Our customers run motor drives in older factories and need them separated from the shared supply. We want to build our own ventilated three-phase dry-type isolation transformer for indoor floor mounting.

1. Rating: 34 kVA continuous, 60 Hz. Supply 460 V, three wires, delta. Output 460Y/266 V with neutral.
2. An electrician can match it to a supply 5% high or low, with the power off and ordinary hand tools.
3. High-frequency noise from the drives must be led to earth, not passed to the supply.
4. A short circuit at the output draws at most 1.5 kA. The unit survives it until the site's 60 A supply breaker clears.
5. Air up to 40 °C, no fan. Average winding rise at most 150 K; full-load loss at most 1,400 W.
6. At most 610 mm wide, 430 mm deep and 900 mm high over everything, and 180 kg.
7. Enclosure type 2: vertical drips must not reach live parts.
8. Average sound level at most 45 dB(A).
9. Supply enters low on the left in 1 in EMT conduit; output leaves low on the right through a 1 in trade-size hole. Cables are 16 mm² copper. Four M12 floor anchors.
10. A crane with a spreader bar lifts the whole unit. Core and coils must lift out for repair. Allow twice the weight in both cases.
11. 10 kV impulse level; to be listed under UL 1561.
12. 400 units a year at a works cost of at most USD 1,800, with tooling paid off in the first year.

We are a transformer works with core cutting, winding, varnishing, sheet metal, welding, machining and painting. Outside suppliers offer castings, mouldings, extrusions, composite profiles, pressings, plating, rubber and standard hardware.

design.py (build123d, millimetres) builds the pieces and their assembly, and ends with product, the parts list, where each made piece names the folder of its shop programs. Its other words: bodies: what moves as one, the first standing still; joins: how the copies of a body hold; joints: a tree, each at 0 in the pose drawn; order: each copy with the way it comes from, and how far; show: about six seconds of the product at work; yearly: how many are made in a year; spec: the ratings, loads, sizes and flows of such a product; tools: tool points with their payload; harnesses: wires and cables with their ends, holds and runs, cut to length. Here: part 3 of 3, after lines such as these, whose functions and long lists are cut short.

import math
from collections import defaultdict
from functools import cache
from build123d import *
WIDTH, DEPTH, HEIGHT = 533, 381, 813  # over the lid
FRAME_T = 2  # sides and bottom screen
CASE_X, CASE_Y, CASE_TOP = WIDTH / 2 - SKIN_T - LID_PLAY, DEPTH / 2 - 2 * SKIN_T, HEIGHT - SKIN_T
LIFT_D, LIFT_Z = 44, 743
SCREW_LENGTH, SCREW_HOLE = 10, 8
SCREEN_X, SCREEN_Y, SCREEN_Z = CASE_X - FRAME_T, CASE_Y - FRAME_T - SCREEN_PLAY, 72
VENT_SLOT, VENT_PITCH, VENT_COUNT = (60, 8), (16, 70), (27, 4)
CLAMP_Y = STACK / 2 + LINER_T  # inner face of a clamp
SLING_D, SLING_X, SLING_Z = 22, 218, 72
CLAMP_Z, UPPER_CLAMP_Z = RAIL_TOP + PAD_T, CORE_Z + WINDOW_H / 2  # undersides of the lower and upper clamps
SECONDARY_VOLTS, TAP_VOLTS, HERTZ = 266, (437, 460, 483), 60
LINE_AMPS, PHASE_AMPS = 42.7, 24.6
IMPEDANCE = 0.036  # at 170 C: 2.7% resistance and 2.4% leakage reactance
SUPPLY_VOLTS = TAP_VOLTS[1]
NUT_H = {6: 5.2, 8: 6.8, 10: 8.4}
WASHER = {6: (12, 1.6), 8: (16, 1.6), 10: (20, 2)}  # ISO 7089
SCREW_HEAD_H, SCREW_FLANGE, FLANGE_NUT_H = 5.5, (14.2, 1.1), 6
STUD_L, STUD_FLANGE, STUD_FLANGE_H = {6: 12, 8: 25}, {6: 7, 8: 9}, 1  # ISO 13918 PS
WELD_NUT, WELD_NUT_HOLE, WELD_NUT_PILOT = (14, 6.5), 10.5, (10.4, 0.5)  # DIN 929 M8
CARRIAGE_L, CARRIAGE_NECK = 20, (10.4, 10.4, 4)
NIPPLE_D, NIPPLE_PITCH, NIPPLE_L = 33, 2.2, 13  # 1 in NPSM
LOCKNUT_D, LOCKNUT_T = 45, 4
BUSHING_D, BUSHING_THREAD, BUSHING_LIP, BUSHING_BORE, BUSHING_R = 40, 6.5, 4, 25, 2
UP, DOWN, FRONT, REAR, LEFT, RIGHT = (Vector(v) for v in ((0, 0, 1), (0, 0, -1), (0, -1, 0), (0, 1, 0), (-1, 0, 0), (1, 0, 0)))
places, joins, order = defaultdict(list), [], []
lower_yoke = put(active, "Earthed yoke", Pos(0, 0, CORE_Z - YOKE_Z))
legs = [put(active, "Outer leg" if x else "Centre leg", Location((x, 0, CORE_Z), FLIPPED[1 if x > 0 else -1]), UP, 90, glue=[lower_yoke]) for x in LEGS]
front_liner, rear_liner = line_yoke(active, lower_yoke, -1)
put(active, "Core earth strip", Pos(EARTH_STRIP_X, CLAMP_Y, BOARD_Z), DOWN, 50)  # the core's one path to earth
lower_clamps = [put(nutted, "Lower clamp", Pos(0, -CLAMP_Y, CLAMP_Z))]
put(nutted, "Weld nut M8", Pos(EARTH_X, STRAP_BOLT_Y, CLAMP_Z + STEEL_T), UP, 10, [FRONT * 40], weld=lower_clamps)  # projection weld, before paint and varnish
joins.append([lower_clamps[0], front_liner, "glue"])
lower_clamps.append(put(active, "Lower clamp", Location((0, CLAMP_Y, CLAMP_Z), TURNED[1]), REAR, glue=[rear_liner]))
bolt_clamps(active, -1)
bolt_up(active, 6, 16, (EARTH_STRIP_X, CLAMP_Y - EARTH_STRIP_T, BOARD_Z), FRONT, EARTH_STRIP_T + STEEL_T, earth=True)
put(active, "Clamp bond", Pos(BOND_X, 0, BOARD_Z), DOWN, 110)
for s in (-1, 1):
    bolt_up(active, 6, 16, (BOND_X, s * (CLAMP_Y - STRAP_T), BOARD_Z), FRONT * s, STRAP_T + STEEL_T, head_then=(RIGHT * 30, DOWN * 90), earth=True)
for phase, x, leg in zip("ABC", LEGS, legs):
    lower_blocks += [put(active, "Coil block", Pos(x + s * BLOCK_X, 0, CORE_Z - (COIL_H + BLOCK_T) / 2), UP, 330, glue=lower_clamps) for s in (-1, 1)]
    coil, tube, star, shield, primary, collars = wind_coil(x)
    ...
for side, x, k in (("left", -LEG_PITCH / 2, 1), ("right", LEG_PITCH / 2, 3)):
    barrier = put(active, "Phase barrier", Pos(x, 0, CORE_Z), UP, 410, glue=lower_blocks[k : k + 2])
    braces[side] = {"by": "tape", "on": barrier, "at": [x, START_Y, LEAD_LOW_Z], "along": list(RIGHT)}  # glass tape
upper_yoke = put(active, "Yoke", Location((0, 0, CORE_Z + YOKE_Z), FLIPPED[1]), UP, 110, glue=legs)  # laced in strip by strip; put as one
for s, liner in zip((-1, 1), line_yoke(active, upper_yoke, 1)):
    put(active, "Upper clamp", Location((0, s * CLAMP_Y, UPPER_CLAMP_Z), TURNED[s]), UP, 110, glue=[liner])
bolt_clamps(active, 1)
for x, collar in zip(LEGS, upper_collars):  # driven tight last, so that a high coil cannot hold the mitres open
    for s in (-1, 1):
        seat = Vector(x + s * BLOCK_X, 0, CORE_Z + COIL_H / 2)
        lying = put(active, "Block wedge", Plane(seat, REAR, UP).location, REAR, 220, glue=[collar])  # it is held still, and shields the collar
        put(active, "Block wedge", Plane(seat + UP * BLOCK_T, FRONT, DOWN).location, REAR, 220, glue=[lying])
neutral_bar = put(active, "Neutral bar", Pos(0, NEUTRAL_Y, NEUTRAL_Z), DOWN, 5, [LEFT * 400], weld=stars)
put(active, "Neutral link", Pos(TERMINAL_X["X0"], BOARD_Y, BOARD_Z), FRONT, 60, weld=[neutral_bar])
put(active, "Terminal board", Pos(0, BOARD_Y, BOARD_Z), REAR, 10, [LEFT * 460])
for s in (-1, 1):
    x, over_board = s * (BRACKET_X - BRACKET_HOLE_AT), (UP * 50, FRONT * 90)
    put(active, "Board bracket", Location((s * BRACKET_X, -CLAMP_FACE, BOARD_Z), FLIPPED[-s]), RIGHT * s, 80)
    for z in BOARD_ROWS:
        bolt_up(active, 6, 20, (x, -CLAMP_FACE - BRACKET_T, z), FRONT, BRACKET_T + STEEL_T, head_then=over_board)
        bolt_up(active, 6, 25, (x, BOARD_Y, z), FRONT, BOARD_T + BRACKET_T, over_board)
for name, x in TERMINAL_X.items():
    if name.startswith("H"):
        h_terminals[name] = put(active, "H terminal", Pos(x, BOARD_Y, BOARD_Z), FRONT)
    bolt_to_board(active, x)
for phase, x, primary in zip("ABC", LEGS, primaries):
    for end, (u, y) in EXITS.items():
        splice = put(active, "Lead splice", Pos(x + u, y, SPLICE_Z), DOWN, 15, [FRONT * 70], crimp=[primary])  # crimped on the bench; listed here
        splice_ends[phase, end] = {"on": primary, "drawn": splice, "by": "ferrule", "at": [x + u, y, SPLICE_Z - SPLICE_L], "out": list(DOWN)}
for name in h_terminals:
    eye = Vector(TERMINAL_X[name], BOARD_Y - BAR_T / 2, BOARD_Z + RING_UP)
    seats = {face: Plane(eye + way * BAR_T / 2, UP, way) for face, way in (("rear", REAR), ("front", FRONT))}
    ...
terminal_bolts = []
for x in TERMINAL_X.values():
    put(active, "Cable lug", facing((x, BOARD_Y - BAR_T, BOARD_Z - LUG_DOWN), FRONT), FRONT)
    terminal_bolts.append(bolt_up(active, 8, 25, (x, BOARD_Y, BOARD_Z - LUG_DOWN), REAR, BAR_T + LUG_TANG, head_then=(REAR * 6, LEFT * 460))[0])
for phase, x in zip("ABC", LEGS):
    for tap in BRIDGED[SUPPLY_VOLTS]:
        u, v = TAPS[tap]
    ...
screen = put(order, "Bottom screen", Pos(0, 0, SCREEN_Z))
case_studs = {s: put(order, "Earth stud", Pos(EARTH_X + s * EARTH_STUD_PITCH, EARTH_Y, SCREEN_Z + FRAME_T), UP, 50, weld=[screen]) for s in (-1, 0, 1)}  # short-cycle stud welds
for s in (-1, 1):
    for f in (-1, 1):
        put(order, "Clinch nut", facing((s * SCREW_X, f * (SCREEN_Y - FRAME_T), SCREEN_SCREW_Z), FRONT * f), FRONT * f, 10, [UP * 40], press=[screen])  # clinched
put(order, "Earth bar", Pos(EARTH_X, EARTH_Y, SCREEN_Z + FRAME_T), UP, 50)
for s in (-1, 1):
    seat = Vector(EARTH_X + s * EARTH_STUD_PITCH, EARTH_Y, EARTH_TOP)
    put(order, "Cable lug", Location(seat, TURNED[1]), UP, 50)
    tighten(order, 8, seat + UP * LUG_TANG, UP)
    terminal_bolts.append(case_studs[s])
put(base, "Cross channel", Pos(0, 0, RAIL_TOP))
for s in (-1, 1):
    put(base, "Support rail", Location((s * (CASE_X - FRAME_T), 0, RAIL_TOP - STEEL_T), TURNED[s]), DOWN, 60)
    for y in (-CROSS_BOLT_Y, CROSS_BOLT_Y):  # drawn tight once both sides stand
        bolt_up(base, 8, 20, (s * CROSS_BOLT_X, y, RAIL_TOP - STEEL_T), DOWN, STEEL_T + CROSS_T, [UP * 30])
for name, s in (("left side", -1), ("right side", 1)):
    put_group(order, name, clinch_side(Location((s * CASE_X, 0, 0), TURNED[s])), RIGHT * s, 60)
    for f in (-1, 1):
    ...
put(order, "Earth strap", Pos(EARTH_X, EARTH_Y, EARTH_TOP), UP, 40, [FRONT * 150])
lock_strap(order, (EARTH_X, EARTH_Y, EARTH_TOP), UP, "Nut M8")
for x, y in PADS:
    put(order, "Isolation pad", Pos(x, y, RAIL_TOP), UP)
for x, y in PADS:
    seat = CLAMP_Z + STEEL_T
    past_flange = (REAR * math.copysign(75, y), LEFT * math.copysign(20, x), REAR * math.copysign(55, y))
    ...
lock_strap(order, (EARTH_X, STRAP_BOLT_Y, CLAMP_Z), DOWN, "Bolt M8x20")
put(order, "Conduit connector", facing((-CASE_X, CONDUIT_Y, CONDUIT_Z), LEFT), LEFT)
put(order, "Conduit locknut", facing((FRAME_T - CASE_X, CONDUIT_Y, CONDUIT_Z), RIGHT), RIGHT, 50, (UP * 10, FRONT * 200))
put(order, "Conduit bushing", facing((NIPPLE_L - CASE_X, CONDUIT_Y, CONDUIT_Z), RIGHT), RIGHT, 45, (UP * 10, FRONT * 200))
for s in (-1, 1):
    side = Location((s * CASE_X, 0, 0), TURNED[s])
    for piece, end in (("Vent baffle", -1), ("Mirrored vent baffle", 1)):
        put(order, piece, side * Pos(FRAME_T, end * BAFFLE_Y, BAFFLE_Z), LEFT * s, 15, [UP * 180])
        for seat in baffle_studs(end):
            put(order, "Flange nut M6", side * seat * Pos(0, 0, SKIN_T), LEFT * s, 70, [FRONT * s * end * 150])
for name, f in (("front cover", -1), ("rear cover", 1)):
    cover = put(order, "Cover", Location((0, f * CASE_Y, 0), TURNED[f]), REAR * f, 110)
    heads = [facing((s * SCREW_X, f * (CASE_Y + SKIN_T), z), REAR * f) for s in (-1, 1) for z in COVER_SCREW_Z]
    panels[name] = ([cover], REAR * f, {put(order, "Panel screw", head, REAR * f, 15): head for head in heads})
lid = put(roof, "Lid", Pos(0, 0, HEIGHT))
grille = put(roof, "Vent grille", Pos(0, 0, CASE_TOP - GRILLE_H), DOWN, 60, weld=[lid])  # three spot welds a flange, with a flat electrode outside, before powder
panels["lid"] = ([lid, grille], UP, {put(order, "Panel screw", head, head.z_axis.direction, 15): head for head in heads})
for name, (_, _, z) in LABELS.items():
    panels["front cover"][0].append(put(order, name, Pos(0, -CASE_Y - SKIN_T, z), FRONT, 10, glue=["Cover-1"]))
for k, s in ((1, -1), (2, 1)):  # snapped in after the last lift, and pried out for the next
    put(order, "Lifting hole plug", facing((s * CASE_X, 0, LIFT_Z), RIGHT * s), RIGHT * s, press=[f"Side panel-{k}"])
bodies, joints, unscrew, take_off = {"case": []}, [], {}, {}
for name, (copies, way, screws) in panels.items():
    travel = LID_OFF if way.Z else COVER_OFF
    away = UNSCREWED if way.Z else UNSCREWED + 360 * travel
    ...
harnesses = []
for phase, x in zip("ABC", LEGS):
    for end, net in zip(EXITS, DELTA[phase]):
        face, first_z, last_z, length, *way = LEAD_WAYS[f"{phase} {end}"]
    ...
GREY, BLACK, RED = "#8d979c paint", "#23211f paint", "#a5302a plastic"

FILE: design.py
AMBER, ARAMID, BROWN, STRAW = "#c07a2c plastic", "#d2a04a plastic", "#96541f plastic", "#d8b877 plastic"  # covered wire, board, sheet and sticks under their varnish
CORE_STEEL, VARNISHED_STEEL = "grain-oriented electrical steel", "#45413c plastic"
CLASS_220_GRP = "pultruded GRP"  # all that is rigid in or on a coil is high-temperature glass polyester, class 220; given by its kind
# Leads, tabs and terminals are half hard (H14).
MADE = {
    "Side panel": ("steel DC01", GREY),
    "Cover": ("steel DC01", GREY),
    "Vent baffle": ("steel DC01", GREY),
    "Mirrored vent baffle": ("steel DC01", GREY),
    "Lid": ("steel DC01", GREY),
    "Vent grille": ("steel DC01", GREY),
    "Bottom screen": ("steel DC01", GREY),
    "Support rail": ("mild steel S235", GREY),
    "Cross channel": ("mild steel S235", GREY),
    "Outer leg": (CORE_STEEL, VARNISHED_STEEL),
    "Centre leg": (CORE_STEEL, VARNISHED_STEEL),
    "Yoke": (CORE_STEEL, VARNISHED_STEEL),
    "Earthed yoke": (CORE_STEEL, VARNISHED_STEEL),
    "Lower clamp": ("mild steel S235", BLACK),
    "Upper clamp": ("mild steel S235", BLACK),
    "Tie strap": ("mild steel S235", "zinc steel"),
    "Clamp liner": ("aramid paper", "#d9c9a0 plastic"),
    "Core earth strip": ("copper ETP", "tin"),
    "Bolt sleeve": ("filament-wound GRP", "#b9b878 plastic"),
    "Clamp spacer": ("mild steel S235", "zinc steel"),
    "Clamp bond": ("copper ETP", "tin"),
    "Isolation pad": ("rubber CR", "black rubber"),
    "Coil tube": ("insulation winding", BROWN),
    "Secondary winding": ("aluminium winding", AMBER),
    "Secondary collar": ("insulation winding", ARAMID),
    "Winding barrier": ("insulation winding", BROWN),
    "Electrostatic shield": ("copper ETP", "copper"),
    "Shield lap strip": ("aramid paper", ARAMID),
    "Shield wrap": ("insulation winding", BROWN),
    "Primary winding": ("aluminium winding", AMBER),
    "Primary collar": ("insulation winding", ARAMID),
    "Break filler": ("insulation winding", ARAMID),
    "End band": ("insulation winding", BROWN),
    "Tap band": ("insulation winding", BROWN),
    "Tap pad": ("aramid paper", BROWN),
    "Tap packer": (CLASS_220_GRP, STRAW),
    "Lead pad": ("aramid paper", ARAMID),
    "Duct stick": (CLASS_220_GRP, STRAW),
    "Inner corner rod": (CLASS_220_GRP, STRAW),
    "Corner rod": (CLASS_220_GRP, STRAW),
    "Wedge": (CLASS_220_GRP, STRAW),
    "Coil block": (CLASS_220_GRP, STRAW),
    "Block wedge": (CLASS_220_GRP, STRAW),
    "Phase barrier": (CLASS_220_GRP, STRAW),
    "Tap tab": ("aluminium 1350", "aluminium"),
    "Line lead": ("aluminium 1350", "aluminium"),
    "Star lead": ("aluminium 1350", "aluminium"),
    "Mirrored star lead": ("aluminium 1350", "aluminium"),
    "Neutral bar": ("aluminium 1350", "aluminium"),
    "Neutral link": ("aluminium 1350", "aluminium"),
    "H terminal": ("aluminium 1350", "aluminium"),
    "Terminal board": ("GPO-3 laminate", RED),
    "Board bracket": ("mild steel S235", "zinc steel"),
    "Earth bar": ("copper ETP", "tin"),
    "Earth strap": ("copper ETP", "copper"),
}

product = {
    "name": "Three-phase dry-type transformer, 34 kVA",
    "yearly": 400,
    "pieces": {
        **{name: {"folder": name.lower().replace(" ", "_"), "material": material, "finish": finish} for name, (material, finish) in MADE.items()},
        **{name: {"bought": f"short-cycle weld stud ISO 13918 PS M{d}x{STUD_L[d]}, stainless", "material": "stainless steel 304", "finish": "stainless steel", "grams": g,
                  "threads": [{"male": True, "d": d, "pitch": pitch, "from": [0, 0, STUD_FLANGE_H], "to": [0, 0, STUD_L[d]]}]}
           for name, d, pitch, g in (("Earth stud", 8, 1.25, 9), ("Baffle stud", 6, 1, 2.5))},
        "Weld nut M8": {"bought": "hexagon weld nut DIN 929 M8", "material": "cold-heading steel C10C", "finish": BLACK, "grams": 6,
                        "threads": [{"male": False, "d": 8, "pitch": 1.25, "from": [0, 0, -WELD_NUT_PILOT[1]], "to": [0, 0, WELD_NUT[1]]}]},
        "Flange nut M6": {"bought": "serrated hexagon flange nut DIN 6923 M6", "material": "bolt steel 23MnB4", "finish": "zinc steel", "grams": 3,
                          "threads": [{"male": False, "d": 6, "pitch": 1, "from": [0, 0, 0], "to": [0, 0, FLANGE_NUT_H]}]},
        "Cable lug": {"bought": "set-screw cable lug Al/Cu 6 to 50 mm2, hole M8, with anti-turn pip", "material": "aluminium 6061-T6", "finish": "tin", "grams": 15},
        "Ring lug M6": {"bought": "crimp ring lug 10 mm2, hole M6, palm 16", "material": "copper", "finish": "tin", "grams": 7},
        "Lead splice": {"bought": "Al/Cu crimp splice, aluminium strip 16 mm2 to copper lead 10 mm2, in glass sleeving", "material": "copper", "finish": "#e3dcc6 plastic", "grams": 6},
        "Isolation bush": {"bought": "neoprene shoulder bush 10.5 x 15 x 28", "material": "rubber CR", "finish": "black rubber", "grams": 5},
        "Conduit connector": {"bought": "conduit connector 1 in, for EMT", "material": "zinc", "finish": "zinc steel", "grams": 80,
                              "threads": [{"male": True, "d": NIPPLE_D, "pitch": NIPPLE_PITCH, "from": [0, 0, 0], "to": [0, 0, -NIPPLE_L]}]},
        "Conduit locknut": {"bought": "conduit locknut 1 in", "material": "mild steel S235", "finish": "zinc steel", "grams": 20,
                            "threads": [{"male": False, "d": NIPPLE_D, "pitch": NIPPLE_PITCH, "from": [0, 0, 0], "to": [0, 0, LOCKNUT_T]}]},
        "Conduit bushing": {"bought": "insulating conduit bushing 1 in", "material": "PA6 V0", "finish": "black plastic", "grams": 6,
                            "threads": [{"male": False, "d": NIPPLE_D, "pitch": NIPPLE_PITCH, "from": [0, 0, -BUSHING_THREAD], "to": [0, 0, 0]}]},
        "Lifting hole plug": {"bought": "snap-in knockout seal 1 1/4 in, steel", "material": "mild steel S235", "finish": "zinc steel", "grams": 22},
        "Nameplate": {"bought": "self-adhesive foil rating plate 156 x 100", "material": "aluminium 1050-H14", "finish": "#a39b62 paint", "grams": 12},
        "Listing label": {"bought": "self-adhesive label 84 x 34", "material": "polyester film", "finish": "#9a8f55 plastic", "grams": 1},
        "Test label": {"bought": "self-adhesive label 40 x 36", "material": "polyester film", "finish": "#cdbb98 plastic", "grams": 1},
        "Warning label": {"bought": "self-adhesive label 76 x 38", "material": "polyester film", "finish": "#d0703f plastic", "grams": 1},
        "Panel screw": {"bought": "serrated hexagon flange screw M6x10", "material": "bolt steel 23MnB4", "finish": "zinc steel", "grams": 6,
                        "threads": [{"male": True, "d": 6, "pitch": 1, "from": [0, 0, 0], "to": [0, 0, -SCREW_LENGTH]}]},
        "Carriage bolt": {"bought": "carriage bolt DIN 603 M10x20", "material": "bolt steel 23MnB4", "finish": "zinc steel", "grams": 24,
                          "threads": [{"male": True, "d": 10, "pitch": 1.5, "from": [0, 0, -CARRIAGE_NECK[2]], "to": [0, 0, -CARRIAGE_L]}]},
        **{f"Bolt {size}": {"bought": f"ISO4017 {size}"} for size in ("M6x16", "M6x20", "M6x25", "M8x20", "M8x25", "M8x140", "M10x45")},
        **{f"Washer M{d}": {"bought": f"ISO7089 M{d}"} for d in WASHER},
        "Large washer M6": {"bought": "large washer ISO 7093 6.4 x 18 x 1.6", "material": "steel DC01", "finish": "zinc steel", "grams": 2.8},
        **{f"Conical washer M{d}": {"bought": f"conical spring washer DIN 6796 M{d}", "material": "spring steel", "finish": "zinc steel", "grams": g} for d, g in ((6, 1.5), (8, 3), (10, 6.5))},
        **{f"Nut M{d}": {"bought": f"ISO4032 M{d}"} for d in NUT_H},
        **{f"Toothed lock washer M{d}": {"bought": f"toothed lock washer DIN 6797 A M{d}", "material": "spring steel", "finish": "zinc steel", "grams": g} for d, g in ((6, 0.3), (8, 0.6))},
        "Lock nut M10": {"bought": "ISO7040 M10"},
        "Clinch nut": {"bought": "CLINCH M6"},
        "Shim": {"bought": "shim washer DIN 988 8 x 14 x 1", "material": "steel DC01", "finish": "zinc steel", "grams": 0.8},
    },
    "bodies": bodies,
    "joins": joins,
    "joints": joints,
    "harnesses": harnesses,
    "order": order,
    "show": [
        {"move": {**unscrew["front cover"], **unscrew["rear cover"], **unscrew["lid"]}, "seconds": 1.5},
        {"move": take_off["front cover"], "seconds": 2},
        {"move": take_off["lid"], "seconds": 1.2},
        {"move": take_off["rear cover"], "seconds": 1.3},
    ],
    "spec": {
        "size": [None, None, HEIGHT],  # 533 x 381 over the lid; screw heads and connector stand proud of that
        "grams": 166000,
        "volts": SUPPLY_VOLTS, "amps": LINE_AMPS, "hz": HERTZ, "kva": 34, "ka": round(LINE_AMPS / IMPEDANCE / 1000, 1), "bil_kv": 10, "cooling": "AN",
        "watts_lost": 1230,  # at 170 C: 408 in the secondaries, 506 in the primaries, 160 in the core, and an allowance for leads, stray and harmonic loss
        "ip": 11,  # NEMA 2: ventilated and drip-proof
        "mates": [[bolt, "stud M8"] for bolt in terminal_bolts],
        "swap": {"pull": list(UP), "grip": "Side panel-1", "release": "cable lugs and floor anchors", "live": False, "tools": True},
        "flows": [  # in through the floor, out under the lid at front and rear
            {"of": "air", "bar": 0, "in": [0, s * VENT_PITCH[1] / 2, SCREEN_Z + FRAME_T / 2], "out": [0, s * (CASE_Y - FRAME_T), LIFT_Z], "bore": VENT_SLOT[1] - 1}
            for s in (-1, 1)],
        "loads": [  # lifting, at twice the weight: the whole unit by its side holes under a spreader bar, and core and coils
            # by the holes of the upper clamps, whose two slings each are given as one force in the middle
            {"on": f"{piece}-{k}", "newtons": newtons, "way": list(UP), "at": [s * x, s * y, z]}
            for piece, newtons, (x, y, z) in (("Side panel", 1630, (CASE_X, 0, LIFT_Z + LIFT_D / 2)), ("Upper clamp", 1300, (0, CLAMP_Y, UPPER_CLAMP_Z + SLING_Z)))
            for k, s in ((1, -1), (2, 1))],
    },
}
